We sell build-at-home kits to pilots who fly by on-board video, and they keep asking for a fast one that they can mend themselves.
Please design a radio-controlled electric flying wing for them.

1. Volume is 150 kits a year. We are a small filament-printing workshop. Our printers take pieces up to 150 mm each way and can't print soft filament.
2. Span is 800 mm.
3. Flying mass is 490 g with a 115 g battery. It must carry up to 125 g more, as a heavier battery, and never fly above 615 g.
4. Supply is 11.1 V. The pack in our kit weighs 150 g, measures 68 x 37 x 35 mm, gives 25 A and has an XT60 plug. With it the aircraft must balance without added weight. Packs up to 100 mm long, of the same section, must fit too.
5. We stock the motor: a 2205 outrunner of 2300 rpm/V, 27.9 mm across, with M3 holes on a 16 x 19 mm cross and a 5 mm threaded shaft. It drives a two-blade propeller of 6 x 4.5 inches.
6. It takes a 19 mm camera, a 37 mm flight controller on a 30.5 mm hole square, and a 27 mm video transmitter on a 20 mm square with an upright stub antenna. Nothing may turn in the camera's view.
7. The control surfaces must reach 25 degrees up and 20 degrees down, and must still steer in a dive at 180 km/h.
8. It must stand a 5 g pull-out at 615 g.
9. One person throws it at about 12 m/s. It lands on grass without wheels.
10. The battery is changed with bare hands. A propeller or a servo is changed at the field with hand tools, without cutting or breaking a glued joint.

**Design reasoning**

## What flight asks of 615 grams

Positions are x from the centre line, y aft from the nose and z up from the thrust line, in mm.

- **Throw.** The wing with its centre body covers about 0.11 m². With a lift coefficient of 0.9, 615 g flies from √(2 × 6.03 / (1.225 × 0.11 × 0.9)) = 10 m/s. A 12 m/s throw should be enough. Over about 1.5 m of arm swing it lasts 2 × 1.5 / 12 = 0.25 s. The flight controller starts the motor 0.5 s after it feels the throw begin, when the tail is 12 × 0.25 = 3 m from the hand.
- **Top speed.** 2300 × 11.1 = 25,500 rpm, and at 114.3 mm of pitch that is 175 km/h with no load or slip. So 180 km/h is a dive.
- **Pull-out.** 5 g at 615 g is 30 N of lift. Each wing outside the body carries 10.8 N at about 142 mm from its root, or 1.5 N m.
- **Steering.** One control surface is 285 x 22 mm. At 180 km/h the air presses 1,530 Pa, so its hinge moment is 1,530 × 0.0063 × 0.022 × 0.3 = 0.064 N m, taken as 0.065. The 0.3 is an estimate.

## Choices that shape the aircraft

| Choice | Taken | Alternative, and why it loses |
|---|---|---|
| Propeller | at the tail | At the nose, its 152 mm disc turns in front of the lens |
| Half wing, 286.5 mm and a tip | panels of 144 and 142.5 mm | One piece is nearly twice as tall as the printer |
| Wing skin | one bead, 0.45 mm | A second bead adds 158,000 mm² × 0.45 mm × 1.24 g/cm³ = 88 g, which takes 585 g to 673 g |
| Spar | 5 x 350 mm carbon rod | Twice the length adds 11 g, where the bending moment has already halved |
| Hinges | soft leaves | A 0.5 mm leaf across a 0.9 mm gap strains 0.25 × 0.52 / 0.9 = 14% at 30 degrees; printed PLA breaks at a few per cent |

With no tail, the wing needs a reflexed section. I use MH45, with a chord of 160 mm at the root joint and 101.5 mm at the tip joint. Two fins, leaning out 30 degrees, give direction.

## Wings that fit a 150 mm printer

The inner panel is 144 mm long and has 6 mm tongues that enter the outer panel, 150 mm in all. The fuselage has four sections, none longer than 92 mm. Three are 176 mm wide and stand on the bed's diagonal.

The rod runs through the body and 87 mm into each wing. If it carries the whole root moment, its stress is 1,530 / 12.3 = 124 MPa, which is low for pultruded carbon. Where it ends, 0.75 N m is left for the skins: 750 / (12 × 93 × 0.45) = 1.5 MPa. That pulls across the printed layers. Spanwise webs about 30 mm apart brace the skins against buckling.

## Pack forward, motor aft

The motor's weight at the tail calls for the pack in the nose. It lies from y = 39 to 107, 1 mm behind a stop that keeps it off the camera. I estimate the balance point at y = 166 and the neutral point near 176. A grooved line under the wing marks 165. Moving the pack by 4 mm shifts the balance by 4 × 150 / 585 = 1 mm.

With the plugs and leads moved aside, the bay is clear for 115 x 40 x 40 mm. A second pair of strap slots, further aft, is for heavier packs.

## Steering at 180 km/h

Each elevon has one 9 g servo, lying on its side at the wing root. Upright it wouldn't fit a wing 16 mm thick. Its 13 mm arm drives a horn 16.25 mm below the hinge.

- The servo needs 0.065 × 13 / 16.25 = 0.052 N m. It is rated at 0.09 and stalls at 0.17.
- The pushrod carries most with the elevon fully up, where the horn's arm is 12.8 mm: 0.065 / 0.0128 = 5 N. As a 1 mm steel wire over 98 mm it buckles at about 10 N.
- The elevon moves 30 degrees up and 24 down.

The servo is screwed to posts on its cover. With the pushrod freed from its connector, the lead unplugged and one screw out, cover and servo slide 17 mm outboard and drop away.

## Motor heat and thrust in a PLA tail

At full throttle I expect about 19 A. The motor gives 0.00415 N m per ampere, so the propeller takes 0.08 N m. The pack's 25 A allows 0.10 and the controller's 30 A allows 0.12. If 120 W reaches the air, static thrust is (2 × 1.225 × 0.0182 × 120²)^(1/3) = 8.6 N. The motor's rear ball bearing carries it.

The motor sits on a PETG cup, since its heat would soften PLA. PETG softens near 80 °C and the cup's PLA seats near 60: both are to be measured at full throttle, and need a hardier plastic if they get there. Four flats take the torque and four shoulders in the tail take the thrust, at about 0.3 MPa. Two screws hold the cup. Air enters by the nose scoops and leaves by slots and a notch at the tail.

## Materials and processes

| Pieces | Material | Process | What it asks of the shape |
|---|---|---|---|
| Fuselage, wings, elevons, fins, nose, hatches, servo covers, spinner, pins | PLA | filament printing | Shells stand on a joint or end face; sockets end in cones and ribs run out on slopes |
| Motor mount, horns, trays, brackets, hatch locks, spinner hub | PETG | filament printing, solid | Horn and hub bores are drilled to size |
| Hinges | polyurethane sheet, listed as rubber | die cutting | Flat leaves, 10 x 12 x 0.5 mm |
| Pushrods | stainless steel 304 wire | bending | One Z-bend |

At 150 kits a year, printing needs no moulds. The spar, motor, propeller, servos, electronics, plugs and screws are bought.

## Hatches and propeller at the field

Each hatch hooks in at one end. At the other, a sprung bolt moves 4 mm by finger, so the pack needs no tool.

The spinner pulls off a forked hub. An 8 mm socket spanner fits between the hub's arms and turns the lock nut, but a thumb at the air outlet can't hold the motor: a new nut's nylon ring resists by up to 1.6 N m, or 1.6 / 0.014 = 114 N at the bell.

## Wires past the pack

The 30 A speed controller stands beside the pack. Its three phase wires run under the flight controller to a plug, with slack to draw the motor out. The transmitter hangs under the front hatch. Its 290 mm lead lies in a loop, so the hatch can be laid on the wing.

## Order of building

1. Start with the centre section and fit its tray and boards. Add the battery bay, battery tray and front section over pins.
2. Glue on the nose with its camera, then the tail and fins. Screw in the motor.
3. Push the spar through and glue on the wings with their elevons. Fit servos and pushrods.
4. Plug in the leads, strap in the pack and shut the hatches. The propeller goes on last, with the pack's plug pulled.

## Check against the brief

The model that follows still lacks the lighter airframe, folding propeller and other changes asked for below. These changes, your answers and the tests named here hold up its release.

1. **Print room:** met, but three fuselage sections fit only on the bed's diagonal, where they take 136 mm each way, and the inner panel's 150 mm leaves nothing to spare. No soft filament is printed. Print hours for 150 kits a year are to be worked out.
2. **Span:** met, 800 mm.
3. **Mass and payload:** missed. I estimate 585 g with our pack, and 550 g with the 115 g pack before the nose weight that it needs. The 615 g limit then allows 65 g more than the light pack, not 125 g: a pack of 180 g at most. The airframe must lose 60 g plus what the folding propeller, the other changes below and any nose weight add, enough of it behind the balance line for our pack to balance without added weight; where, and at what cost in strength, is to be worked out. If that fails, would a little over 580 g with the light pack, and a pack limit just under 180 g, do?
4. **Packs:** both sizes fit the 115 x 40 x 40 mm bay. Balance with our pack isn't shown: the estimate lies 1 mm behind the marked line, and the pack has only 1 mm left to move forward, worth 0.25 mm. Mass saved behind the line must make up the rest, to be tested with the folding propeller on. The 115 g pack needs about 30 g in the nose.
5. **Motor and propeller:** met: the cup is slotted for the 16 x 19 mm cross, and the 6 x 4.5 inch propeller bored for the 5 mm shaft.
6. **Boards and camera view:** met: the mounts match 19, 30.5 and 20 mm, and the propeller turns behind the lens.
7. **Control:** travel met, 30 and 24 degrees. Torque is met by calculation, 0.052 N m of 0.09; flutter and steering at 180 km/h are to be tested.
8. **5 g:** the rod is sufficient by calculation, at 124 MPa of about 1,000. Skins and glued joints are to be load-tested.
9. **Throw and landing:** to be tested, but a blade that stops upright already misses the landing. The propeller reaches 76 mm below the thrust line and the skid only 44, so the motor must be stopped first, and a blade may still break. A folding propeller of the same size must replace it, with a new hub and spinner, and the speed controller's brake must be on, or the blades windmill and stay open. Its maker must allow it 2300 × 12.6 = 29,000 rpm, which a full pack can near in a dive. To spare the thrower's hand, the flight controller holds the motor off for 0.5 s from the start of the throw; the delay is to be tested, with broken-off throws too, and costs some height.
10. **Field changes:** met for the battery and the servos. Missed for the propeller: the motor needs a holding tool, and a way in for it at the tail. After a servo change the pushrod's set screw needs fresh thread locker. How pilots mend a broken glued panel is to be worked out.

Low mass leaves these weak spots open:

- A push of about 20 N from a hand can break a one-bead skin. The throw takes 0.615 × 12 / 0.25 = 30 N, so the skin needs a second bead wherever it is held; only the belly has one.
- If an elevon jams, the pushrod bows before the servo stalls at 13 N. A 1.2 mm wire, good for 10 × 1.2⁴ = 21 N, must replace it, with the arm's hole drilled to suit.
- PLA softens near 60 °C, so the aircraft mustn't be left in a hot car. Will that rule do for your pilots, or must the shells be PETG?

One more is open, for the steering's sake: the pack has no fuse, and pulling its plug is the only isolation. A short could start a fire, but a blown fuse would also end the steering, and model aircraft of this kind fly without one. The kit's instructions say that the pack is plugged in only for flights and checks, and never left so unwatched. Do you agree to sell it like this?

design.py (build123d, millimetres) builds the pieces and their assembly, and ends with product, the parts list, where each made piece names the folder of its shop programs. Its other words: bodies: what moves as one, the first standing still; joins: how the copies of a body hold; joints: a tree, each at 0 in the pose drawn; stops: copies that meet at the end of a range; loops: pins that close a linkage; springs: their two ends; cables: drawn only; order: each copy with the way it comes from, and how far; show: about six seconds of the product at work; stands: false if it is held, hung or bolted down; bends: pressed aside as the other moves; in_place: wound, tied or threaded where it sits; yearly: how many are made in a year; spec: the ratings, loads, sizes and flows of such a product; drives: what moves each axis; tools: tool points with their payload. Part 1 of 3:

FILE: design.py
import math
from bisect import bisect
from functools import cache
from itertools import accumulate

from build123d import *


# Airframe sizes are measured from the datum: x toward the left tip, y aft from the nose, z up from the thrust line.
THRUST_HEIGHT = 44          # thrust line above the underside of the skid
GAP = 0.3                   # between prints that slide
GLUE = 0.1                  # a side, in glued sockets
SNUG = 0.05                 # a side, where a drive's load passes and nothing may rock

# Wing
WING_WALL, WEB_THICK, RIB_THICK = 0.45, 0.45, 0.5       # one full bead; ribs are two layers
ROOT_X, PANEL_X, TIP_X = 88, 232, 374.5     # seams
LEAD_Y, CHORD_Z = 153, 1.5
ROOT_CHORD, TIP_CHORD = 160, 101.5
TRAIL_THICK = 0.9
# MH45 section: per cent of chord, upper face, lower face
MH45 = [(0, 0, 0), (0.6, 1.1, -0.76), (1.5, 1.9, -1.2), (4.6, 3.5, -2.1), (9.4, 4.86, -2.83), (15.7, 5.86, -3.26),
        (27.6, 6.52, -3.32), (41.6, 6.11, -2.88), (56.6, 4.77, -2.2), (71.4, 2.8, -1.48), (84.8, 1.03, -0.84),
        (94.7, 0.13, -0.36), (100, 0, 0)]


def smooth(points):
    """A fair curve through (station, value) points that never overshoots them."""
    ts, vs = zip(*points)
    steps = [b - a for a, b in zip(ts, ts[1:])]
    rates = [(b - a) / h for a, b, h in zip(vs, vs[1:], steps)]
    inner = [3 * (g + h) / ((g + 2 * h) / p + (2 * g + h) / q) if p * q > 0 else 0
             for p, q, g, h in zip(rates, rates[1:], steps, steps[1:])]
    slopes = [rates[0], *inner, rates[-1]]

    def value(t):
        k = min(max(bisect(ts, t) - 1, 0), len(steps) - 1)
        h, u = steps[k], (t - ts[k]) / steps[k]
        return ((1 + 2 * u) * vs[k] + u * h * slopes[k]) * (1 - u) ** 2 + ((3 - 2 * u) * vs[k + 1] + (u - 1) * h * slopes[k + 1]) * u * u
    return value


# The section runs from -1 (trailing edge, below) over 0 (leading edge) to 1 (trailing edge, above).
section_height = smooth([(-math.sqrt(s / 100), low / 100) for s, _, low in MH45[:0:-1]] + [(math.sqrt(s / 100), up / 100) for s, up, _ in MH45])


def chord(x):
    return ROOT_CHORD + (TIP_CHORD - ROOT_CHORD) * (x - ROOT_X) / (TIP_X - ROOT_X)


def wing_z(x, y, side):
    """Height of the wing's upper (1) or lower (-1) face."""
    share = min((y - LEAD_Y) / chord(x), 1)
    return CHORD_Z + chord(x) * section_height(side * math.sqrt(share)) + side * share * TRAIL_THICK / 2


def along_root(x, side, first=0):
    """The stretch of a guide line that follows the wing's root section."""
    return [(y, x, wing_z(ROOT_X, y, side)) for y in (159, 164, 171, 180, 195, 215, 240, 265, 290, 305)[first:]]


# Fuselage
BODY_WALL, DOUBLER = 0.45, 0.55     # one full bead
BELLY_WALL = 0.9            # two beads between the floor rails, where the pack's weight and a landing meet
JOINTS_Y = (85, 170, 258)   # seams between the four sections
TAIL_Y, TAIL_R = 350, 17.4
# Guide lines of the skin, (y, x, z) each: the poles of its sections from the crown round the left side to the keel.
CROWN = [(-4, 8, 27.5), (17, 8, 33.9), (37, 8, 37.8), (60, 8, 40.3), (85, 8, 41.2), (118, 8, 41.5), (170, 8, 40.8), (200, 8, 38.8),
         (235, 7.5, 35.2), (258, 7, 32.6), (300, 6.7, 25.2), (330, 6.3, 20.7), (353, 5.7, 19.3)]
CREASE = [(-4, 19, 24.5), (17, 19, 30.8), (37, 19, 34.7), (60, 19, 37.3), (85, 19.3, 38.6), (118, 19.5, 39.3), (170, 19.5, 38.4),
          (208, 18.5, 35.2), (258, 17, 29.4), (300, 16, 21.3), (330, 14.2, 14.8), (353, 12.4, 12.5)]
FLANK = [(-4, 26, 21.6), (40, 27, 31.6), (85, 28, 34.3), (125, 28, 34.8), (170, 28.5, 34), (226, 26, 28), (258, 23.5, 25.3),
         (295, 21, 18), (330, 16.8, 12.1), (353, 14.4, 10.4)]
SHOULDER = [(-4, 34, 18), (40, 38, 26), (85, 40, 27.3), (125, 41, 27.5), (170, 42, 25), (226, 38, 19), (258, 32, 16.5),
            (295, 27, 10.5), (330, 20.4, 7.3), (353, 16.5, 6.9)]
WAIST = [(-4, 38.2, 14.6), (40, 44, 19.8), (85, 49.5, 22.5), (120, 50.5, 21.5), (145, 53.5, 19.3), (170, 56, 16), (226, 53, 13.5),
         (258, 49, 9.5), (295, 42, 4.8), (330, 27, 3.3), (353, 17.5, 3.2)]
FILLET = [(-4, 40.2, 11), (40, 47.9, 14.5), (85, 55, 16), (120, 56, 15), (141, 58.5, 12.5), (153, 63, 8.6), (162, 68, 8.6),
          *along_root(70, 1, 3), (330, 44, 1.5), (353, 24, 1.9)]
STUB = [(-4, 41.3, 7.5), (40, 50.1, 10), (85, 57.8, 9), (120, 59.5, 9.5), (141, 64, 7.5), (148, 68.5, 6.2), (153, 76, 5.2), (156, 82, 5.5),
        *along_root(86, 1, 1), (330, 66, 1.4), (353, 42, 1.4)]
RIM = [(-4, 42.5, 4), (40, 51.7, 5.2), (85, 58.3, 4.6), (120, 61, 5), (131, 63.5, 5), (141, 69, 4.6), (147.5, 75.5, 3.9), (151.3, 83, 3.4),
       (153, 88, 3.3), (156, 97.5, 4.7), *along_root(104, 1, 1), (330, 88, 1.4), (353, 62, 1.3)]
LOW_RIM = [(-4, 42.5, 0.5), (40, 51.7, 0), (85, 58.3, -2), (120, 61, -1.8), (131, 63.5, -1.4), (141, 69, -0.8), (147.5, 75.5, -0.3), (151.3, 83, 0.1),
           (153, 88, 0.2), (156, 97.5, -0.6), *along_root(104, -1, 1), (330, 88, 0.2), (353, 62, -0.1)]
LOW_STUB = [(-4, 41.2, -1.3), (40, 49.5, -5), (85, 57, -8), (120, 58.5, -8), (141, 63.5, -4.8), (148, 68.5, -2.5), (153, 76, -1.1), (156, 82, -1.1),
            *along_root(86, -1, 1), (330, 66, 0.1), (353, 42, -0.3)]
LOW_FILLET = [(-4, 40, -2.3), (40, 46, -8.8), (85, 52.5, -14.5), (120, 54, -15), (141, 57.5, -11), (153, 63, -5.4), (162, 68, -3.9),
              *along_root(70, -1, 3), (330, 44, -0.3), (353, 24, -1.5)]
LOW_WAIST = [(-4, 35, -2.5), (40, 39, -11.6), (85, 43.5, -20), (120, 45.5, -22), (160, 52, -19), (200, 54, -14), (258, 52, -7.5),
             (300, 43, -3), (330, 28, -3), (353, 17.5, -3.2)]
BILGE = [(-4, 28, -1), (40, 30, -13), (85, 32, -21.5), (120, 33, -24), (160, 36, -24.5), (200, 37, -23.5), (258, 34, -17.5),
         (300, 28, -10.5), (330, 20, -8.3), (353, 16.2, -8.2)]
HOLLOW = [(-4, 18, 0), (40, 19, -12), (85, 20, -20.5), (120, 20, -23), (160, 20, -24), (200, 20, -23.5), (258, 19, -19.5),
          (300, 16.5, -14.5), (330, 13.1, -14), (353, 11.8, -13.9)]
KEEL = [(-4, 6, -2), (16, 6.5, -10.5), (40, 7, -18), (85, 8, -26), (120, 8, -29), (160, 8, -30), (200, 8, -29.5), (258, 7, -25),
        (300, 6, -20.4), (330, 5, -18.8), (353, 4.3, -17.7)]
GUIDES = [(smooth([(y, x) for y, x, _ in line]), smooth([(y, z) for y, _, z in line])) for line in
          (CROWN, CREASE, FLANK, SHOULDER, WAIST, FILLET, STUB, RIM, LOW_RIM, LOW_STUB, LOW_FILLET, LOW_WAIST, BILGE, HOLLOW, KEEL)]
CHINE = smooth([(-4, 1), (40, 1), (110, 0), (353, 0)])      # so far a sharp chine stands out; it runs aft from the nose's corners and fades
TRAILING_EDGE = [(ROOT_X, LEAD_Y + ROOT_CHORD), (66, 318), (51, 325), (36, 334.5), (17.2, TAIL_Y)]
ROOM_EDGE = [(ROOT_X - RIB_THICK, 301), (66, 311), (50, 323), (35, 333), (16.4, 347.5)]     # the hollow ends ahead of the thin edge
ROOM_LEAD = [(67, 138.5), (72, 146.2), (80, 151.6), (ROOT_X + 1, 154.8)]    # it begins behind the stubs' solid leading edges
FORMER_THICK, FORMER_DEEP = 0.5, 3          # glue ring on each section's bed face
FRAME_LONG = 7              # a band as thick as the hatch's ledge carries the wing's front pins to the rails and the bridge
RAIL_X, RAIL_TOP, RAIL_THICK, RAIL_START = 22, -12.5, 1.4, 47       # floor rails under the trays, from ahead of the first pin sockets to the last
SOCKET_FOOT, SOCKET_TAPER = 3.6, 12     # a buttress stands each of their sockets on the belly and tapers into the rail
BATTERY_TAB_Y, BOARD_TAB_Y, TAB_LONG, TAB_HIGH = 149, 232, 7, 1.1   # tabs on the rails locate the trays
PIN_D, PIN_LENGTH, SOCKET_R = 3.3, 12, 2.45                         # alignment pins
PIN_Z = dict(zip(JOINTS_Y, (-15.4, -15.4, -13)))
# Sections of the skid: y, its foot's z, half its width at the belly, and the radius of its fairing
SKID = [(50, -18.8, 0.8, 0.6), (58, -22, 1.3, 1.2), (75, -30.3, 2.6, 3), (90, -37, 3.4, 4), (104, -41.4, 3.9, 4.5), (122, -43.7, 4.2, 4.5),
        (140, -THRUST_HEIGHT, 4.2, 4.5), (197, -THRUST_HEIGHT, 4.2, 4.5), (211, -42.2, 4.2, 4.5), (232, -34, 3.9, 3.5), (249, -26.8, 3, 1.6), (257, -23.6, 2.2, 0.8)]
SKID_FOOT, SKID_HOLLOW = 0.65, (72, 240)        # its round foot is this share of its width; between these stations it is hollow
SPAR_D, SPAR_LENGTH, SPAR_BORE = 5, 350, 5.3
SPAR_Y, SPAR_Z, SPAR_RIB_X, SPAR_RIB_THICK = 229, 3.5, 58, 0.9

# Nose
NOSE_CURVE = [(0, 10.7), (15, 12.9), (27, 17.2), (36, 22.2), (43, 27.8), (48.5, 33.8), (52.6, 39.4), (60, 52)]     # the face in plan, on the thrust line
NOSE_RAKE, NOSE_RIM, NOSE_BROW = 16, 0.9, 1.7       # its rim shows so deep beside the fuselage, and beside the hatch
NOSE_THICK, NOSE_PLAY, NOSE_COLLAR = 3.2, 0.2, (2.2, 2.5)       # behind its rim a collar plugs into the fuselage
CHIN = [(7.4, 10), (7.4, 15.8), (2.7, 27.6)]
# A scoop is sunk in each side of the face, inside a narrow lip. Its floor falls from the pointed corner to the throat.
SCOOP_LIP, SCOOP_STEP, SCOOP_WALL = (1.1, 1.8), 0.9, 1.1
SCOOP_EDGE = [(21.6, 24.8), (15.4, 2.3), (25.7, -8.5)]        # its inner edge, x and z
SCOOP_FLOOR = [(-10, 49, 33, 5), (2.5, 53, 33, 6), (15, 45, 26, 5), (27, 32, 19, 3)]      # z, x of the lip and of the throat, and depth there
THROAT = [(14, 22.6), (23.4, 22.6), (33.6, 4.5), (32.3, -4.6), (14, -4.6)]
VANE_TOP, VANE_PITCH, VANE_THICK, VANE_DEEP = 19.7, 4.45, 1, 7
VANE_ENDS = (29.5, 34, 38, 42.5, 44, 42.5)      # where each vane runs out in the floor
WINDOW, WINDOW_R = [(17.2, 33), (8.2, 3.4)], 6      # open at the top, where the hatch closes it
CAMERA_WIDE, CAMERA_Y, CAMERA_Z = 19, 22, 13.4      # 19 mm micro camera with M2 side screws
CHEEK_THICK, CRADLE_Y, SHELF_Z, CRADLE_KEY = 1.8, (16.5, 27.5), 2.4, (3, 4.5)

# Hatches and their locks
HATCH_WALL, HATCH_GAP, LEDGE_WIDE, LEDGE_DEEP = 0.55, 0.45, 2.5, 1.3
HATCH_SWING = 10            # a hatch swings up on its tongue and is then drawn off
HATCH_X, FRONT_HATCH_END = 38.3, 150
# The left seam of each hatch: x, y, z and corner radius
FRONT_HATCH = [(HATCH_X, -12, 13, 0), (HATCH_X, 35, 24.8, 150), (HATCH_X, 70, 28, 300), (HATCH_X, 118, 28.9, 12), (27.5, FRONT_HATCH_END, 34.7, 6)]
REAR_HATCH = [(30, JOINTS_Y[1], 32.7, 0), (40.3, 226, 19, 12), (30, JOINTS_Y[2], 19.5, 6)]
HATCH_LEAN = 30
GRIP_X, GRIP_THICK, GRIP_R = 19.4, 1.2, 8
SILL_X, SILL_Y, SILL_Z = (15.6, 18.6), 11.2, 26       # the front hatch's two tongues hook under sills beside the camera's window
SLIT_WIDE, SLIT_LONG = 1.6, 7
FRONT_KNOB_Y, REAR_KNOB_Y, KNOB_Z = 143.5, 174, 42.8
LOCK_Z, BOLT_TRAVEL = 36.5, 4
BOLT_WIDE, BOLT_HIGH, BOLT_REACH, BOLT_TAIL = 8, 5.5, 6.1, 4.5       # 2.1 under the keeper, 1.9 clear when drawn back
BOLT_RAMP = 2.5             # 64 degrees to the slide, so that the hatch can be pressed shut
RUNNER_LONG, RUNNER_THICK = 10, 1.2     # beside the spring: the bolt bears over 17 mm, and its knob can't cock it
INSERT_D, INSERT_LONG = 4, 4       # M3 heat-set insert
SPRING_TURNS, SPRING_PITCH, SPRING_THICK, SPRING_WIDE, SPRING_SET = 6, 2.4, 0.7, 12, 0.3       # printed meander, 1.5 N at full travel
SPRING_ROOM = SPRING_TURNS * SPRING_PITCH + SPRING_THICK - 2 * SPRING_SET
RUNNER_X = SPRING_WIDE / 2 + GAP + RUNNER_THICK
GUIDE_FRONT, GUIDE_WALL, GUIDE_FLOOR, GUIDE_PLAY = 3.5, 1.2, 0.8, 0.2
GUIDE_WIDE, GUIDE_BACK = 2 * (RUNNER_X + GUIDE_PLAY + GUIDE_WALL), BOLT_TAIL + SPRING_ROOM + GUIDE_WALL
GUIDE_TENON, GUIDE_TENON_HIGH = (3, 7), 1       # behind the knob, in notches of the hatch
ANTENNA_Y, ANTENNA_FOOT = 118.5, 33
# Ramps from mouth to tip, (y, from x, to x, floor z) each
HATCH_RAMPS = [((101, -6.5, 6.5, 35.8), (121, -6.5, 6.5, 41.1)), ((101, 8.3, 19, 35.3), (121, 9, 17, 40.4))]
HATCH_DIMPLE = [(88, 25.7, 26.3, 35.2), (101, 20.8, 26.8, 33.4), (120, 18.9, 19.5, 39.4)]
BACK_RAMPS = [((300, 0.6, 7.6, 20.4), (269, 3.4, 4, 30)), ((300, 8.8, 15.6, 19), (269, 10.9, 11.5, 29.1))]

# Fins, measured in their own plane: y aft, s along the fin from the thrust line
FIN_X, FIN_CANT, FIN_THICK = 59.7, 30, 0.08
FIN_ROOT, FIN_TIP = ((226.5, 21.5), (308.3, 9.3)), ((275, 92), (326.3, 92))
FIN_FOOT = ((218.6, 10), (306.6, 1.5))
FIN_TAB, FIN_TAB_THICK, FIN_TAB_DEEP = (262, 282), 1.6, 5
RUDDER_LINE = [(301, 93), (298, 82.5), (304.5, 81), (290.5, 17), (310, 14)]
RUDDER_HINGES, RUDDER_HINGE = (23, 49.5, 76), (3.4, 1.6, 0.25)      # dummy hinges in relief: stations, and each leaf's size

# Wing inside and elevons
WEBS_Y = (165, 197, SPAR_Y, 258)
WING_PINS = [(WEBS_Y[0], 2.8), (WEBS_Y[1], 3.3)]
LAP_LONG, LAP_Y = 6, (157, 256)     # tongues carry the skins across the panel and elevon joints
MARK_FIRST, MARK_PITCH, MARK_LONG, MARK_WIDE, MARK_DEEP = 96, 22, 7, 0.4, 0.15
BALANCE_X, BALANCE_D = 172, 9
# Tip sections: leading edge, trailing edge, share of the wing's thickness
TIP_SECTIONS = [((TIP_X, LEAD_Y, CHORD_Z), (TIP_X, LEAD_Y + TIP_CHORD, CHORD_Z), 1), ((380, 154.3, 2.3), (380.5, 253.6, 1.8), 0.93),
                ((386.5, 159, 4.6), (387, 254.2, 3.7), 0.76), ((392, 169, 7.2), (393.5, 256.3, 7.4), 0.52),
                ((396.5, 186, 10.2), (400, 259.6, 11.6), 0.22)]
HINGE_ROOT, HINGE_TIP = Vector(ROOT_X, 291.2, 1.75), Vector(TIP_X, 231.2, 1.75)
HINGE_LINE = Plane(HINGE_ROOT, x_dir=HINGE_TIP - HINGE_ROOT, z_dir=(0, 0, 1))
HINGE_GAP, ELEVON_END_GAP, ELEVON_WEB = 0.9, 0.8, 7.2
NOSE_FLAT, NOSE_BEVEL = 0.6, 27     # the elevon's nose clears the wing to 41 degrees
HINGES_AT, LEAF_WIDE, LEAF_LONG, LEAF_THICK, LEAF_CORNER = (26, 122, 172, 272), 10, 12, 0.5, 1.5
ELEVON_UP, ELEVON_DOWN = 30, 24     # 11 mm and 9 mm at the widest point

# Servos and linkage
SERVO_Y, SERVO_Z = 192, 3.8
SERVO_LONG, SERVO_WIDE, SERVO_SHAFT, SERVO_HOLES, SERVO_LUG, SERVO_LUGS = 22.7, 12.2, 5.9, 28, 2.5, 32.2      # 9 g micro servo, SG90 pattern
SERVO_MID = SERVO_LONG / 2 - SERVO_SHAFT
SERVO_BAY_Y = SERVO_Y + SERVO_MID
SERVO_POST, SERVO_SEAT, SERVO_SLIDE = 6, 2.5, 17        # screwed to posts on its cover, the servo slides into the root rib with it
POST_END = ROOT_X + SERVO_LUG + SERVO_POST
ARM_X, ARM_THICK, ARM_R, ARM_HOLE_D = 102.85, 1.5, 13, 1.1
COVER_Y, COVER_END, COVER_THICK, COVER_SCREW_X = (178, 215), 135, 0.8, 136.5
FAIRING_Y, FAIRING_WIDE, FAIRING_HIGH = (157, 174.5), 21, 6.5       # shields the servo's arm in a belly landing
ROD_D, ROD_BEND_R, ROD_BEND, ROD_LEG, ROD_TAIL, ROD_SPARE = 1, 1, 85, 1.6, 3, 5     # the slanted leg wedges in the arm's hole, without play
ROD_OFFSET = ROD_BEND_R * (1 - math.cos(math.radians(ROD_BEND))) + ROD_LEG / 2 * math.sin(math.radians(ROD_BEND))
ROD_LEAD = ROD_BEND_R * math.sin(math.radians(ROD_BEND)) + ROD_LEG / 2 * math.cos(math.radians(ROD_BEND))
BARREL_D, BARREL_LONG, BARREL_ROD = 5, 6, 1.6       # the cross hole lies so far above the connector's shoulder
HORN_Y, HORN_Z, HORN_THICK, HORN_HOLE_D = 289.5, -14.5, 2.2, 2.05       # drilled for the connector's 2 mm shank
HORN_X = ARM_X + ROD_OFFSET - BARREL_ROD - SNUG - HORN_THICK / 2
HORN_SEAT, HORN_TENON, HORN_TENON_TOP = (290.5, 305.5), (291.5, 297), 1.5
ROD_WAY = Vector(0, HORN_Y - SERVO_Y, HORN_Z - SERVO_Z + ARM_R)
ROD_STRAIGHT = ROD_WAY.length - ROD_LEAD + ROD_SPARE
PILOT_D, SCREW_HOLE_D = 1.8, 2.5    # for 2.2 mm tapping screws

# Drive
MOTOR_Y, MOTOR_D, MOTOR_LONG, SHAFT_D, SHAFT_LONG = 336, 27.9, 18.5, 5, 15      # 2205 outrunner, M5 propeller shaft
MOTOR_HOLES = [(45, 8), (135, 9.5), (225, 8), (315, 9.5)]       # M3 on the 16 x 19 cross
BEARINGS_AT = (1.5, 10)
MOTOR_VENT, MOTOR_VENTS_R = (6, 4.5), 9.5       # three in the base; the leads leave by a gap in the fourth quarter
LEAD_GAP = [(7, 2.25), (11, 2.25), (12.3, 3.5), (17, 3.5)]
MOUNT_R, MOUNT_FLAT, MOUNT_LONG, MOUNT_PLATE, MOUNT_WALL, MOUNT_BOSS_R = 16.2, 15, 10, 3, 1.4, 11
MOUNT_SCREW_Y, MOUNT_SCREW_Z, WASHER_THICK = 330, 17.5, 0.5
PROP_R, PROP_PITCH, PROP_HUB_D, PROP_HUB, PROP_ANGLE = 76.2, 114.3, 13, 7, 31
BLADE = [(4, 8.4, 2.6), (14, 10, 2.1), (26, 11.3, 1.7), (38, 11.6, 1.45), (50, 11.1, 1.25), (60, 9.9, 1.1),
         (68, 8, 0.95), (73, 5.7, 0.8), (75.4, 3.4, 0.65), (PROP_R, 1.4, 0.5)]      # radius, chord, thickness
PROP_NUT_FLATS, PROP_NUT_HIGH, PROP_NUT_COLLAR = 8, 3.5, 7.5     # DIN 985 M5, the low form: the shaft passes right through its nylon ring
SPINNER_Y, SPINNER_WALL, SPINNER_NOTCH = TAIL_Y + 1, 0.7, 7
# The spinner snaps onto the two arms of its hub: about 15 N on and 22 N off, and its spin presses the barbs home
HUB_WIDE, HUB_FLOOR, HUB_BORE, HUB_HEEL = 10, 2.2, 5.05, (12.2, 2)
HOOK_X, HOOK_THICK, HOOK_HIGH, BARB = 11, 1.4, 10.6, 0.45
HUB_Z = MOTOR_Y + MOTOR_LONG + PROP_HUB - SPINNER_Y
SPINNER = [(TAIL_R, 0), (17.3, 6), (16.1, 14), (13.4, 22.5), (9.3, 30), (4.6, 35.7), (0.4, 39)]

# Trays and electronics
TRAY_WIDE, TRAY_THICK = 48, 1.2
TRAY_TOP = RAIL_TOP + TRAY_THICK
BATTERY_TRAY_Y, BOARD_TRAY_Y = (35.6, 160), (177, 247)
# The neutral point lies near y = 176. With this pack at its mark the aircraft balances at y = 166, by the line at 165; each 4 mm of the pack moves that by 1 mm.
# The pack can go forward to the stop; a heavier one lies further aft, in a clear bay of 40 x 115 x 40.
CELL_PITCH, CELL_R, BATTERY_LONG, BATTERY_Y = 18.4, 9.4, 68, 73     # three 18650 cells in a sleeve
BATTERY_WIDE, BATTERY_END = CELL_PITCH + 2 * CELL_R, BATTERY_Y + BATTERY_LONG / 2
STOP_THICK, STOP_HIGH, STOP_X, STOP_FOOT_X = 2.4, 12, 21.6, 13      # keeps the pack off the camera in a crash
PAD, PAD_Y = (18, 60, 1.2), BATTERY_Y + 2      # hook and loop under the pack
STRAP_WIDE, STRAP_THICK, STRAP_SLOT, STRAP_SLOTS_Y = 16, 1, 2.4, (BATTERY_Y, 110)
ESC, ESC_Y = (24, 45, 8), 67        # on edge beside the pack, behind the louvres
ESC_WALL = (TRAY_WIDE / 2 - STOP_X, 40, 12)     # its wall stands over the rail and is one with the stop's gusset
VIDEO_LEAD_D, CLIP = 1, (4, 5, 6)       # a clip takes the pull of the transmitter's lead
CLIP_AT = ((CLIP[0] - TRAY_WIDE) / 2, 144)      # on the tray's edge, outside the battery's bay
# Plugs: width, height, contacts, contact radius, grip of the socket half, length of the pin half, overlap
XT60, XT60_AT = (15.6, 8, (3.6, -3.6), 1.75, 8, 13, 7), (1.5, BATTERY_END + 29)
MR30, MR30_AT = (13.6, 5.2, (3.5, 0, -3.5), 1, 6, 10, 5), (8, 240)
PLUG_TAIL = 4
FC_Y, FC_Z, FC_HOLES, FC_SIZE, PCB = 197, -0.5, 30.5, 37, 1.6     # 30.5 mm flight controller pattern
FC_HEADER, FC_SOCKETS = [(-6, 13), (0, 13), (6, 13)], [(-7.5, -15), (0, -15), (7.5, -15)]
VTX_Y, VTX_HOLES, VTX_SIZE, VTX_SEAT, VTX_POST = 80, 20, 27, 38, 3.4      # 20 mm video transmitter pattern
VTX_Z = VTX_SEAT - TRAY_THICK - VTX_POST
VTX_RIB_X, VTX_RIB_THICK = 5.1, 1.2
JST_HIGH, JST_FLOOR, JST_PLUG = 4.2, 1.2, 5
VTX_SOCKET = Plane((JST_HIGH - VTX_SIZE / 2, 0, 1.6), x_dir=(0, 1, 0), z_dir=(-1, 0, 0))
RECEIVER_AT = (-13.5, 236)
HEADER_PIN, PLUG_GRIP = 0.64, 0.03      # a plug's contacts press by so much

STANDING, HANGING = (Align.CENTER, Align.CENTER, Align.MIN), (Align.CENTER, Align.CENTER, Align.MAX)


def mirrored(half):
    """A whole outline from its left half."""
    return [*half, *[(-x, y) for x, y in half[::-1]]]


def station(y):
    """A sketch plane across the aircraft, with x and z; its normal points forward."""
    return Plane.XZ.offset(-y)


def slab(xs, ys, zs, mode=Mode.ADD):
    """A box between three pairs of faces."""
    with Locations(tuple(sum(pair) / 2 for pair in (xs, ys, zs))):
        Box(*[abs(b - a) for a, b in (xs, ys, zs)], mode=mode)


def prism(plane, corners, start, end, radius=0, grow=0):
    """A polygon on a plane, grown and rounded, and drawn out along the normal."""
    with BuildPart() as part:
        with BuildSketch(plane.offset(start)) as outline:
            Polygon(*corners, align=None)
            if grow:
                offset(amount=grow, kind=Kind.INTERSECTION)
            if radius:
                fillet(outline.vertices(), radius)
        extrude(amount=end - start, dir=plane.z_dir)
    return part.part


def rod(radius, start, way, length):
    return Solid.make_cylinder(radius, length, Plane(start, z_dir=way))


def socket(mouth, way):
    """The boss round an alignment pin; it runs out in a cone, to print without support."""
    deep = PIN_LENGTH / 2 + 1
    with BuildPart() as boss:
        with BuildSketch(Plane.XZ):
            Polygon((0, -1), (SOCKET_R, -1), (SOCKET_R, deep), (0.2, deep + 3), (0, deep + 3), align=None)
        revolve(axis=Axis.Z)
    return Plane(mouth, z_dir=way) * boss.part


def pin_hole(mouth, way):
    radius, deep = PIN_D / 2 + GLUE, PIN_LENGTH / 2 + 0.2
    with BuildPart() as hole:
        with BuildSketch(Plane.XZ):
            Polygon((0, -0.1), (radius + 0.3, -0.1), (radius, 0.3), (radius, deep), (0, deep), align=None)
        revolve(axis=Axis.Z)
    return Plane(mouth, z_dir=way) * hole.part


def ramp(rows, side=1, wall=0):
    """An air ramp sunk in the skin; with a wall, the trough that holds it."""
    return Solid.make_loft([Wire.make_polygon([(side * (x0 - wall), y, z - wall), (side * (x1 + wall), y, z - wall),
                                               (side * (x1 + wall), y, 46), (side * (x0 - wall), y, 46)]) for y, x0, x1, z in rows], True)


def trough(rows, side, wall):
    """The walls of a ramp, which stop short of its mouth to let the air through."""
    (y, x0, x1, z), (tip_y, _, tip_x, tip_z) = rows
    return ramp([(y + math.copysign(0.5, tip_y - y), x0, x1, z), (tip_y, tip_x - x1 + x0, tip_x, tip_z)], side, wall)


def spline(poles):
    """A cubic B-spline that starts and ends on its poles."""
    spans = len(poles) - 3
    return Edge.make_bspline(poles, [0] * 3 + list(range(spans + 1)) + [spans] * 3, 3)


def body_poles(y, depth):
    """The left half of the section at y, so deep under the skin."""
    skin = [Vector(x(y), 0, z(y)) for x, z in GUIDES]
    drift = [Vector(x(y + 1) - x(y - 1), 0, z(y + 1) - z(y - 1)) / 2 for x, z in GUIDES]
    ring = [Vector(0, 0, skin[0].Z), *skin, Vector(0, 0, skin[-1].Z)]
    inward = [Vector(b.Z - a.Z, 0, a.X - b.X).normalized() for a, b in zip(ring, ring[1:])]
    poles = []
    for pole, move, a, b in zip(skin, drift, inward, inward[1:]):
        steep = math.hypot(1, move.dot((a + b).normalized()))
        poles.append(pole + (a + b) * (depth * steep / (1 + a.dot(b))) + Vector(0, y, 0))
    middle = (skin[7].Z + skin[8].Z) / 2
    for k in range(4, 12):      # where the stub runs thin, the two faces keep apart
        side = 1 if k < 8 else -1
        poles[k] = Vector(poles[k].X, y, middle + side * max(side * (poles[k].Z - middle), 0.2))
    return poles[:8], Vector(poles[7].X + CHINE(y), y, middle), [Vector(poles[7].X, y, poles[8].Z), *poles[9:]]


def skin_outline(upper, chine, lower):
    right = lambda poles: [Vector(-p.X, p.Y, p.Z) for p in poles[::-1]]
    side = [*upper[1:], chine]
    return Wire([spline(right(upper[:2]) + upper[:2]), spline(side), spline([chine, *lower] + right([chine, *lower])), spline(right(side))])


def body_section(y, depth):
    return skin_outline(*body_poles(y, depth))


@cache
def hull(y0, y1, depth=0):
    """The fuselage between two stations as one solid, so deep under the skin; the stubs stand over for trimming."""
    fine = [y0 + (y1 - y0) * k / 400 for k in range(401)]
    width = GUIDES[7][0]
    run = [0, *accumulate(math.hypot(b - a, 0.6 * (width(b) - width(a))) for a, b in zip(fine, fine[1:]))]
    station, count = smooth(list(zip(run, fine))), max(round(run[-1] / 6), 6)
    return Solid.make_loft([body_section(station(run[-1] * k / count), depth) for k in range(count + 1)])


@cache
def planform(inside=False):
    """The centre body seen from above: root joints and trailing edge, or the hollow's limit."""
    edge = ROOM_EDGE if inside else TRAILING_EDGE
    with BuildPart() as plan:
        with BuildSketch(Plane.XY.offset(-60)):
            with BuildLine():
                Polyline(edge[-1], (edge[-1][0], 356), (0, 356), (0, -8), (edge[0][0], -8), edge[0])
                Spline(*edge)
            make_face()
            mirror(about=Plane.YZ)
        extrude(amount=120, dir=(0, 0, 1))
    return plan.part


@cache
def ahead_of_nose(behind=0):
    """All that lies ahead of the nose's raked face, moved aft by so much."""
    rake, low = math.tan(math.radians(NOSE_RAKE)), -30
    face = [(x, y + behind) for x, y in NOSE_CURVE]
    with BuildPart() as front:
        with BuildSketch(Plane((0, -rake * low, low))):
            with BuildLine():
                Spline(*[(-x, y) for x, y in face[:0:-1]], *face)
                x, y = face[-1]
                Polyline((x, y), (x, -30), (-x, -30), (-x, y))
            make_face()
        extrude(amount=85, dir=(0, -rake, 1))
    return front.part


def face_y(x, z):
    return smooth(NOSE_CURVE)(x) - z * math.tan(math.radians(NOSE_RAKE))


@cache
def mouth_poles(depth):
    """The poles of the seam between nose and fuselage, so deep under the skin."""
    def pole(k, y, depth):
        upper, chine, lower = body_poles(y, depth)
        return [*upper, chine, *lower][k]

    def on_seam(k):
        y = 20
        for _ in range(8):
            skin = pole(k, y, 0)
            y = face_y(skin.X, skin.Z) + NOSE_RIM
        return pole(k, y, depth)
    return [on_seam(k) for k in range(len(GUIDES) + 1)]


def mouth(depth, station_of):
    """That outline, with each pole moved fore or aft to station_of(pole)."""
    poles = [Vector(p.X, station_of(p), p.Z) for p in mouth_poles(depth)]
    return skin_outline(poles[:8], poles[8], poles[9:])


@cache
def through_mouth(depth):
    """All that passes through the fuselage's mouth, so deep under the skin."""
    return Solid.extrude(Face(mouth(depth, lambda p: -5)), (0, 55, 0))


@cache
def ahead_of_seam(behind=0):
    """A collar round the mouth, whose rear face is square to the skin."""
    seam = lambda p: p.Y + behind
    return Solid.make_loft([mouth(-2, lambda p: -9), mouth(-2, seam), mouth(NOSE_COLLAR[0], seam), mouth(NOSE_COLLAR[0], lambda p: -6)], True)


def within_lip():
    """All that lies inside the lip of the nose, whose inner side is bevelled."""
    front, foot = SCOOP_LIP
    face = lambda behind: lambda p: face_y(p.X, p.Z) + behind
    return Solid.make_loft([mouth(front, lambda p: -9), mouth(front, face(-0.6)), mouth(foot, face(SCOOP_STEP + 0.3)), mouth(foot, lambda p: 50)], True)


def floor_y(x, z):
    """The floor of the left scoop."""
    lip, throat, deep = [smooth([(row[0], row[k]) for row in SCOOP_FLOOR])(z) for k in (1, 2, 3)]
    share = max((lip - x) / (lip - throat), 0)
    return face_y(x, z) + SCOOP_STEP + (deep - SCOOP_STEP) * (share ** 1.7 if share < 1 else 1 + 1.7 * (1 - math.exp(2 - 2 * share)) / 2)


@cache
def ahead_of_floor(behind=0):
    """All that lies ahead of the left scoop's floor, moved aft by so much."""
    def section(z):
        floor = [Vector(x, floor_y(x, z) + behind, z) for x in range(12, 61, 4)]
        return Wire([Edge.make_spline(floor, parameters=list(range(len(floor)))), *Wire.make_polygon([floor[-1], (60, -20, z), (12, -20, z), floor[0]], close=False).edges()])
    return Solid.make_loft([section(z) for z in range(-12, 31, 6)])


def scoop_field(grow=0):
    """All that lies outboard of the left scoop's inner edge."""
    return prism(station(-10), [*SCOOP_EDGE, (58, SCOOP_EDGE[-1][1]), (58, SCOOP_EDGE[0][1])], 0, -65, 1, grow)


def vane(z, end):
    """A level blade with a round nose, from the scoop's inner edge until it sinks into the floor."""
    start = min(x0 + (x1 - x0) * (z - z0) / (z1 - z0) for (x0, z0), (x1, z1) in zip(SCOOP_EDGE, SCOOP_EDGE[1:]) if z1 <= z <= z0) - 0.9
    sunk = floor_y(end, z) - face_y(end, z)
    front = [(x := start + (end + 1 - start) * k / 4, face_y(x, z) + 0.25 + sunk * (k / 4) ** 2) for k in range(5)]
    throat = smooth([(row[0], row[2]) for row in SCOOP_FLOOR])(z)
    back = [(end + 1, floor_y(end + 1, z) + 1), (throat + 1, floor_y(throat + 1, z) + 1), (start, face_y(start, z) + VANE_DEEP - 0.5)]
    with BuildPart() as blade:
        with BuildSketch(Plane.XY.offset(z - VANE_THICK / 2)):
            with BuildLine():
                Spline(*front)
                Polyline(front[-1], *back, front[0])
            make_face()
        extrude(amount=VANE_THICK, dir=(0, 0, 1))
        fillet(blade.edges().filter_by(GeomType.BSPLINE), VANE_THICK / 3)
    return blade.part


def chin(grow=0):
    """A wedge of the nose that is let into the belly's ridge."""
    return prism(Plane.XY, mirrored(CHIN), -20, -7.5 + grow, grow=grow)


def belly_z(x, y):
    """Height of the belly's ridge, near the centre line."""
    (hollow_x, hollow_z), (keel_x, keel_z) = [(across(y), up(y)) for across, up in GUIDES[-2:]]
    return keel_z + (hollow_z - keel_z) * (1 / 24 + (4 * x / (5 * keel_x + hollow_x)) ** 2 / 2)


def skid_section(y, wall):
    """A round foot, two flanks and their hollow fairings, which run out in the belly; with a wall, the room inside."""
    foot, half, fair = [smooth([(row[0], row[k]) for row in SKID])(y) for k in (1, 2, 3)]
    belly = belly_z(half, y)
    high = max(belly - foot, 0.3)
    nose, toe, rise = SKID_FOOT * half, min(SKID_FOOT * half, 0.3 * high), min(fair, 0.4 * high)
    edge = half + fair + 1.5
    poles = [(0.55 * (nose - wall), foot - toe / 24 + wall), (nose - wall, foot + toe + wall / 2), ((nose + half) / 2 - wall, foot + (toe + high - rise) / 2 + wall / 2),
             (half - wall, foot + high - rise + wall / 2), (half - wall + 0.1 * fair, foot + high + wall),
             (half + fair - wall / 2, max(belly_z(half + fair, y) - 0.1, foot + high) + wall), (edge, max(belly_z(edge, y) + 0.5, foot + high + 0.5) + 1.5 * wall)]
    points = [Vector(x, y, z) for x, z in mirrored(poles[::-1])]
    roof = [Vector(p.X, y, p.Z + 2) for p in (points[-1], points[0])]
    return Wire([spline(points), *Wire.make_polygon([points[-1], *roof, points[0]], close=False).edges()])


@cache
def skid(wall=0):
    y0, y1 = SKID_HOLLOW if wall else (SKID[0][0], SKID[-1][0])
    count = round((y1 - y0) / 7)
    return Solid.make_loft([skid_section(y0 + (y1 - y0) * k / count, wall) for k in range(count + 1)])


def hatch_wedge(seam, grow=0):
    """All that lies within a hatch's seam, grown by so much. Its sides lean out, square to the skin."""
    lean, low = math.tan(math.radians(HATCH_LEAN)), 10
    corners = [(x - (z - low) * lean, y) for x, y, z, _ in seam]
    with BuildPart() as wedge:
        with BuildSketch(Plane.XY.offset(low)) as foot:
            Polygon(*corners, (-90, corners[-1][1]), (-90, corners[0][1]), align=None)
            if grow:
                offset(amount=grow, kind=Kind.INTERSECTION)
            for corner, (*_, radius) in zip(corners, seam):
                if radius:
                    fillet(foot.vertices().sort_by_distance(corner)[0], radius + grow)
        extrude(amount=42 * math.hypot(1, lean), dir=(lean, 0, 1))
        mirror(about=Plane.YZ, mode=Mode.INTERSECT)
    return wedge.part


def foil(lead, trail, up, height, wall=0, first=0, last=1):
    """A wing section from lead to trail. height(u) is its outline for u from -1 to 1, at u squared of the chord.
    With a wall it is the hollow inside, between the shares first and last of the chord."""
    lead, way, up = Vector(lead), Vector(trail) - Vector(lead), Vector(up)

    def point(u):
        slope = (height(u + 0.01) - height(u - 0.01)) / (0.04 * u * way.length) if wall else 0
        return lead + way * (u * u) + up * (height(u) - math.copysign(wall * math.hypot(1, slope), u))

    def curve(u0, u1, count):
        return Edge.make_spline([point(u0 + (u1 - u0) * k / count) for k in range(count + 1)], parameters=list(range(count + 1)))

    a, b = math.sqrt(first), math.sqrt(last)
    faces = [curve(b, a, 14), Edge.make_line(point(a), point(-a)), curve(-a, -b, 14)] if wall else [curve(b, -b, 32)]
    return Wire([*faces, Edge.make_line(point(-b), point(b))])


def mh45(lead, trail, fullness=1, **hollow):
    length = math.dist(lead, trail)
    return foil(lead, trail, (0, 0, 1), lambda u: fullness * length * section_height(u) + u * abs(u) * TRAIL_THICK / 2, **hollow)


def wing(x0, x1, **hollow):
    """The wing between two span stations as one solid, or its hollow."""
    return Solid.make_loft([mh45((x, LEAD_Y, CHORD_Z), (x, LEAD_Y + chord(x), CHORD_Z), **hollow) for x in (x0, x1)], True)


def wing_room(*stations):
    """The wing's hollow through (x, wall) stations."""
    return Solid.make_loft([mh45((x, LEAD_Y, CHORD_Z), (x, LEAD_Y + chord(x), CHORD_Z), wall=wall, first=0.012, last=0.88) for x, wall in stations], True)


def fin_loft(*chords, shrink=0, **hollow):
    """A fin between two chords, in the fin's own plane; the section is a NACA 0008."""
    def section(lead, trail):
        thick = FIN_THICK * math.dist(lead, trail) * 5
        half = lambda u: thick * (0.2969 * u - 0.126 * u ** 2 - 0.3516 * u ** 4 + 0.2843 * u ** 6 - 0.1036 * u ** 8) + u * u * TRAIL_THICK / 2
        return foil((*lead, 0), (*trail, 0), (0, 0, 1), lambda u: math.copysign(half(abs(u)) - shrink, u) if u else 0, **hollow)
    return Solid.make_loft([section(*pair) for pair in chords], True)


def fin_plane(side):
    cant = math.radians(FIN_CANT)
    return Plane((side * FIN_X, 0, 0), x_dir=(0, 1, 0), z_dir=(math.cos(cant), 0, -side * math.sin(cant)))


def fin_tab(grow=0):
    (y0, s0), (y1, s1) = FIN_ROOT
    root = lambda y: s0 + (s1 - s0) * (y - y0) / (y1 - y0)
    a, b = FIN_TAB
    corners = [(a, root(a) + 0.5), (a + 1, root(a + 1) - FIN_TAB_DEEP), (b - 1, root(b - 1) - FIN_TAB_DEEP), (b, root(b) + 0.5)]
    return prism(Plane.XY, corners, -FIN_TAB_THICK / 2 - grow, FIN_TAB_THICK / 2 + grow, grow=grow)


def between(a, b, share):
    return tuple(p + (q - p) * share for p, q in zip(a, b))


def stub_rooms(y0, y1):
    """The hollows of the fins' stubs, over the skin of one section."""
    top = [between(foot, root, 0.92) for foot, root in zip(FIN_FOOT, FIN_ROOT)]
    room = fin_loft(FIN_FOOT, top, wall=RIB_THICK, first=0.04, last=0.5)
    return [fin_plane(side) * room - hull(y0 - 2, y1 + 6, -0.1) for side in (1, -1)]


def locating_tabs(x, thick, y, z, way=1):
    """A pair of tabs that rise (or hang) from z; their rear ends are ramps, to print without support."""
    corners = [(y, -0.5), (y, TAB_HIGH), (y + TAB_LONG - TAB_HIGH, TAB_HIGH), (y + TAB_LONG, 0), (y + TAB_LONG, -0.5)]
    return both_sides(Plane.YZ, [(y, z + way * high) for y, high in corners], x - thick / 2, x + thick / 2)

def belly(y0, y1):
    """The thicker skin between the floor rails."""
    with BuildPart() as floor:
        slab((-RAIL_X, RAIL_X), (max(y0 + 1, RAIL_START), y1 - 1), (-40, RAIL_TOP - 1))
        add(hull(y0, y1, BELLY_WALL), mode=Mode.SUBTRACT)
    return floor.part


def buttress(mouth, way):
    """Stands a rail's pin socket on the belly, and tapers into the rail behind it."""
    (x, y, z), deep = mouth, PIN_LENGTH / 2 + 1
    plan = mirrored([(SOCKET_FOOT / 2, -1), (SOCKET_FOOT / 2, deep), (RAIL_THICK / 2 - 0.1, deep + SOCKET_TAPER)])
    return prism(Plane.XY, [(x + across, y + way[1] * along) for across, along in plan], -40, z + 0.5)


def fuselage_section(y0, y1, bed, solids=(), hatch=None, stubs=False):
    """One length of the hull: skin, floor rails, pin sockets, a former on the face it is printed on, and a hatch's ledge.
    The solids stay standing in its hollow."""
    span = (max(y0 - 2, -4), y1 + 2)
    ends = [(y, way) for y, way in ((y0, 1), (y1, -1)) if y in JOINTS_Y]
    pins = [((side * RAIL_X, y, PIN_Z[y]), (0, way, 0)) for y, way in ends for side in (1, -1)]
    has_skid = y0 < SKID[-1][0]
    with BuildPart() as former:
        slab((-95, 95), (bed - FORMER_THICK, bed + FORMER_THICK), (-50, 50))
        opening = extrude(Face(body_section(bed, FORMER_DEEP)), 2, both=True, mode=Mode.PRIVATE)
        add(opening & Solid.make_box(124, 400, 120, Plane((-62, 0, -60))), mode=Mode.SUBTRACT)
    with BuildPart() as room:
        add(hull(*span, BODY_WALL))
        add(planform(True), mode=Mode.INTERSECT)
        if has_skid:
            add(belly(*span), mode=Mode.SUBTRACT)
            add(skid(BELLY_WALL))
        if hatch:
            x, y, z, _ = hatch[-1]      # the ledge runs on to the section's rear face
            ledge = hatch_wedge([*hatch, (x, y + 25, z, 0)], 1.2) - hull(*span, LEDGE_DEEP)
            if y0 < JOINTS_Y[0]:        # and stops short of the nose's plug
                ledge -= ahead_of_nose(NOSE_THICK + 2)
            add(ledge, mode=Mode.SUBTRACT)
        for x in (RAIL_X, -RAIL_X):
            slab((x - RAIL_THICK / 2, x + RAIL_THICK / 2), (RAIL_START, JOINTS_Y[2] + 11), (-40, RAIL_TOP), Mode.SUBTRACT)
        for solid in [former.part, *[socket(*pin) for pin in pins], *[buttress(*pin) for pin in pins], *solids]:
            add(solid, mode=Mode.SUBTRACT)
    with BuildPart() as section:
        add(hull(*span))
        add(planform(), mode=Mode.INTERSECT)
        if has_skid:
            add(skid())
        if stubs:
            add([fin_plane(side) * fin_loft(FIN_FOOT, FIN_ROOT) for side in (1, -1)])
        slab((-100, 100), (y0, y1), (-60, 60), Mode.INTERSECT)
        add(room.part, mode=Mode.SUBTRACT)
        add([pin_hole(*pin) for pin in pins], mode=Mode.SUBTRACT)
        if hatch:       # the rear hatch runs the whole length of its section
            seat = [(x, y + 0.5 * ((y == y1) - (y == y0)), z, r) for x, y, z, r in hatch]
            add(hatch_wedge(seat) - hull(*span, HATCH_WALL + 0.1), mode=Mode.SUBTRACT)
            through = [(x, y - 4 * (y == y0), z, r) for x, y, z, r in hatch]
            add(hatch_wedge(through, -LEDGE_WIDE), mode=Mode.SUBTRACT)
    return section.part


def both_sides(plane, corners, start, end):
    return [prism(plane, corners, side * start, side * end) for side in (1, -1)]


def upright(y0, y1):
    """A side outline that reaches from skin to skin."""
    return [(y0, -30), (y1, -30), (y1, 30), (y0, 30)]


def root_blocks(y0, y1, deep):
    """A thickening behind each root rib; it runs out aft at 45 degrees, to print without support."""
    plan = [(ROOT_X + 1, y0), (ROOT_X + 1, y1 + deep + 1), (ROOT_X - deep, y1), (ROOT_X - deep, y0)]
    return [prism(Plane.XY, [(side * x, y) for x, y in plan], -20, 20) for side in (1, -1)]


@cache
def make_front_fuselage():
    # Under the speed controller's wall the left rail reaches to the tray's edge
    seat = prism(Plane.YZ, [(RAIL_START, -40), (JOINTS_Y[0] + 1, -40), (JOINTS_Y[0] + 1, RAIL_TOP), (RAIL_START, RAIL_TOP)], RAIL_X, TRAY_WIDE / 2)
    with BuildPart() as part:
        add(fuselage_section(-3, JOINTS_Y[0], JOINTS_Y[0], [seat], FRONT_HATCH))
        add(ahead_of_nose(), mode=Mode.SUBTRACT)
        add(ahead_of_seam(), mode=Mode.SUBTRACT)
        add(chin(GLUE), mode=Mode.SUBTRACT)
    return part.part


@cache
def make_battery_bay():
    y0, y1 = JOINTS_Y[:2]
    pin_y, pin_z = WING_PINS[0]
    keeper = prism(Plane.XY, mirrored([(5, FRONT_HATCH_END - 4), (5, y1 + 1)]), LOCK_Z + 0.05, 45)      # both bolts slide under it
    edge = FRONT_HATCH_END - LEDGE_WIDE
    with BuildPart() as frame:
        slab((-ROOT_X, ROOT_X), (y1 - FRAME_LONG, y1 + 1), (-50, 50))
        add(hull(y0 - 2, y1 + 2, LEDGE_DEEP), mode=Mode.SUBTRACT)
    leads = [prism(Plane.XY, [(side * x, y) for x, y in (*ROOM_LEAD, (ROOT_X + 1, ROOM_LEAD[0][1]))], -10, 12) for side in (1, -1)]
    solids = [frame.part, keeper, *leads, *root_blocks(pin_y - 3, y1 + 1, 7), *locating_tabs(RAIL_X, RAIL_THICK, BATTERY_TAB_Y, RAIL_TOP)]
    with BuildPart() as part:
        add(fuselage_section(y0, y1, y1, solids, FRONT_HATCH))
        add(prism(Plane.YZ, [(edge - 0.1, 38.3), (edge + 0.9, 40.3), (edge - 0.1, 40.3)], -4.5, 4.5), mode=Mode.SUBTRACT)      # lead-in for the bolt's ramp
        for side in (1, -1):
            add(pin_hole((side * ROOT_X, pin_y, pin_z), (-side, 0, 0)), mode=Mode.SUBTRACT)
            x = side * GRIP_X
            slab((x - 0.4, x + 0.4), (FRONT_HATCH_END - 0.2, FRONT_HATCH_END + SLIT_LONG), (38.7, 45), Mode.SUBTRACT)
    return part.part


@cache
def make_centre_fuselage():
    y0, y1 = JOINTS_Y[1:]
    servo_seats = root_blocks(SERVO_BAY_Y - 18.5, SERVO_BAY_Y + 17, SERVO_SEAT)
    spar_ribs = both_sides(Plane.YZ, upright(SPAR_Y - 6, y1 + 1), SPAR_RIB_X, SPAR_RIB_X + SPAR_RIB_THICK) + root_blocks(SPAR_Y - 5, SPAR_Y + 4, 2.5)
    # The servo's window grips its case above and below; its pointed ends pass the lead and take the heads of the lug screws
    long, high, point = SERVO_LONG / 2 + GAP, SERVO_WIDE / 2 + SNUG, SERVO_LUGS / 2 + 0.5
    window = [(SERVO_BAY_Y + y, SERVO_Z + z) for y, z in mirrored([(long, -high), (point, -1.2), (point, 1.2), (long, high)])]
    with BuildPart() as part:
        add(fuselage_section(y0, y1, y1, servo_seats + spar_ribs + locating_tabs(RAIL_X, RAIL_THICK, BOARD_TAB_Y, RAIL_TOP), REAR_HATCH, stubs=True))
        add(stub_rooms(y0, y1), mode=Mode.SUBTRACT)
        add(rod(SPAR_BORE / 2, (-ROOT_X - 1, SPAR_Y, SPAR_Z), (1, 0, 0), 2 * ROOT_X + 2), mode=Mode.SUBTRACT)
        for side in (1, -1):
            steps = ((-SERVO_SEAT - 0.3, 0), (-0.4, 0), (0.1, 0.4))     # with a lead-in
            rims = [Wire.make_polygon([(side * (ROOT_X + out), y, z + math.copysign(flare, z - SERVO_Z)) for y, z in window]) for out, flare in steps]
            add(Solid.make_loft(rims, True), mode=Mode.SUBTRACT)
            add(Solid.make_cone(SPAR_BORE / 2 + 0.5, SPAR_BORE / 2 - 0.1, 0.6, Plane((side * ROOT_X, SPAR_Y, SPAR_Z), z_dir=(-side, 0, 0))), mode=Mode.SUBTRACT)
    return part.part


@cache
def make_tail_fuselage():
    y0, seat_y = JOINTS_Y[2], MOTOR_Y - MOUNT_LONG
    x, thick = MOUNT_FLAT + SNUG, 0.9       # a cheek lies on each side of the mount and splays out to the skins
    splay = [(x + 8, 14), (x, 6), (x, -6), (x + 8, -14), (x + 8.8, -14), (x + thick, -5.6), (x + thick, 5.6), (x + 8.8, 14)]
    run_in = lambda side: Solid.make_cone(16.5, 0.1, 17, Plane((side * (x + thick / 2), seat_y - 20, 0), z_dir=(0, 1, 0)))      # it grows from the skins, to print without support
    cheeks = [prism(station(MOTOR_Y), [(side * x, z) for x, z in splay], 0, MOUNT_LONG + 19) - run_in(side) for side in (1, -1)]
    step = x - MOUNT_WALL       # a shoulder on all four sides takes the thrust and keeps the mount square
    shoulders = [prism(Plane.XY, [(side * x, y) for x, y in ((x + 0.5, seat_y - 2.9), (step, seat_y - 1), (step, seat_y), (x + 0.5, seat_y))], -5.5, 5.5) for side in (1, -1)]
    bosses = [prism(Plane.YZ, [(312, side * 25), (seat_y - 1.5, side * step), (seat_y, side * step), (seat_y, side * x), (MOTOR_Y - 0.5, side * x),
                               (MOTOR_Y, side * (x + 0.5)), (MOTOR_Y, side * 25)], -4.5, 4.5) for side in (1, -1)]
    troughs = [trough(rows, side, 0.6) for rows in BACK_RAMPS for side in (1, -1)]
    with BuildPart() as doublers:       # the upper skin is thicker under the fins and round the air outlets
        slab((-19, 19), (265, 303), (10, 40))
        for side in (1, -1):
            slab((side * (FIN_X - 3), side * (FIN_X + 12)), (y0 - 1, 307), (1.4, 20))
        add(hull(y0 - 2, 310, DOUBLER), mode=Mode.SUBTRACT)
    with BuildPart() as part:
        add(fuselage_section(y0, TAIL_Y, y0, cheeks + shoulders + bosses + troughs + doublers.solids(), stubs=True))
        add([ramp(rows, side) for rows in BACK_RAMPS for side in (1, -1)], mode=Mode.SUBTRACT)
        add([fin_plane(side) * fin_tab(GLUE) for side in (1, -1)], mode=Mode.SUBTRACT)
        slab((x - 1, x + 2), (MOTOR_Y - 4, MOTOR_Y + 1), (-LEAD_GAP[-1][1], LEAD_GAP[-1][1]), Mode.SUBTRACT)        # room for the motor's leads
        for side in (1, -1):
            add(rod(SCREW_HOLE_D / 2, (0, MOUNT_SCREW_Y, side * 14), (0, 0, side), 10), mode=Mode.SUBTRACT)
            add(rod(2.35, (0, MOUNT_SCREW_Y, side * MOUNT_SCREW_Z), (0, 0, side), 6), mode=Mode.SUBTRACT)
        add(prism(Plane.XY, mirrored([(5, TAIL_Y - 9), (5, TAIL_Y + 5)]), -25, -15, radius=2), mode=Mode.SUBTRACT)     # air outlet
        slab((-SLIT_WIDE / 2, SLIT_WIDE / 2), (y0 - 1, y0 + SLIT_LONG), (30, 36), Mode.SUBTRACT)
    return part.part


@cache
def make_nose():
    span = (-4, 56)
    with BuildPart() as scoop:
        add(ahead_of_floor())
        add(within_lip(), mode=Mode.INTERSECT)
        add(prism(station(-5), THROAT, 0, -50, 0.8))
        add(scoop_field(), mode=Mode.INTERSECT)
        add([vane(VANE_TOP - k * VANE_PITCH, end) for k, end in enumerate(VANE_ENDS)], mode=Mode.SUBTRACT)
    with BuildPart() as plug:
        add(ahead_of_floor(2 * SCOOP_WALL) & scoop_field(SCOOP_WALL))
        mirror(about=Plane.YZ)
        add(ahead_of_nose(NOSE_THICK))
        add(ahead_of_seam(NOSE_COLLAR[1]))
        add(through_mouth(BODY_WALL + NOSE_PLAY), mode=Mode.INTERSECT)
    with BuildPart() as part:
        add(hull(*span))
        add(ahead_of_seam() + chin() + (ahead_of_nose(NOSE_BROW) & hatch_wedge(FRONT_HATCH, -GLUE)), mode=Mode.INTERSECT)
        add(plug.part)
        under = [(SILL_Y - 2.7, SILL_Z - 0.4), (SILL_Y, SILL_Z + 0.3)]
        for sill in both_sides(Plane.YZ, [*under, (SILL_Y, SILL_Z + 1.9), (SILL_Y - 2.7, SILL_Z + 1.2)], SILL_X[0] - 2, SILL_X[1] + 1.5):
            add(sill)
        add(both_sides(Plane.YZ, [*under, (SILL_Y + 1, SILL_Z - 2.6), (SILL_Y - 2.7, SILL_Z - 2.6)], SILL_X[0] - 2, SILL_X[1] + 0.4), mode=Mode.SUBTRACT)
        add(ahead_of_nose(), mode=Mode.SUBTRACT)
        add([scoop.part, other_side(scoop.part)], mode=Mode.SUBTRACT)
        with BuildSketch(station(-5)) as window:
            Polygon(*mirrored(WINDOW[::-1]), align=None)
            fillet(window.vertices().group_by(Axis.Y)[0], WINDOW_R)
        extrude(amount=-25, mode=Mode.SUBTRACT)
        front, back = CRADLE_Y      # a shelf with a stop and a key for the camera's cradle
        slab((-CAMERA_WIDE / 2, CAMERA_WIDE / 2), (12.4, back), (SHELF_Z - 1.5, SHELF_Z))
        slab((-CAMERA_WIDE / 2, CAMERA_WIDE / 2), (12.4, front), (SHELF_Z, SHELF_Z + 0.9))
        slab((-CRADLE_KEY[0] / 2, CRADLE_KEY[0] / 2), (front, front + CRADLE_KEY[1]), (SHELF_Z, SHELF_Z + 0.9))
    return part.part


def grip(x, corners):
    """A thin fin on a hatch; the last corner, where its slope meets its top, is rounded."""
    with BuildPart() as part:
        with BuildSketch(Plane.YZ.offset(x)) as outline:
            Polygon(*corners, align=None)
            fillet(outline.vertices().sort_by_distance(corners[-1])[0], GRIP_R)
        extrude(amount=GRIP_THICK / 2, both=True)
    return part.part


def hatch(seam, span, grips, solids, knob_y, way):
    """A hatch cut from the skin, with its grips, what stands under it, the slot for its knob and the notches for its guide; way is where its bolt points."""
    with BuildPart() as room:
        add(hull(span[0] - 1, span[1] + 1, HATCH_WALL))
        for solid in solids:
            add(solid, mode=Mode.SUBTRACT)
    with BuildPart() as lid:
        add(hull(*span))
        add(grips)
        add(hatch_wedge(seam, -HATCH_GAP), mode=Mode.INTERSECT)
        add(room.part, mode=Mode.SUBTRACT)
        with BuildSketch(Plane.XY.offset(LOCK_Z - 1)):
            with Locations((0, knob_y - way * BOLT_TRAVEL / 2)):
                SlotCenterToCenter(BOLT_TRAVEL - 0.3, 3.4, rotation=90)
        extrude(amount=10, mode=Mode.SUBTRACT)
        notch = [knob_y - way * behind for behind in (GUIDE_TENON[0] - GLUE, GUIDE_TENON[1] + GLUE)]
        for side in (1, -1):
            slab((side * (GUIDE_WIDE / 2 - GUIDE_WALL - GLUE), side * (GUIDE_WIDE / 2 + 1)), notch, (LOCK_Z - 1, LOCK_Z + GUIDE_TENON_HIGH + GLUE), Mode.SUBTRACT)
    return lid.part
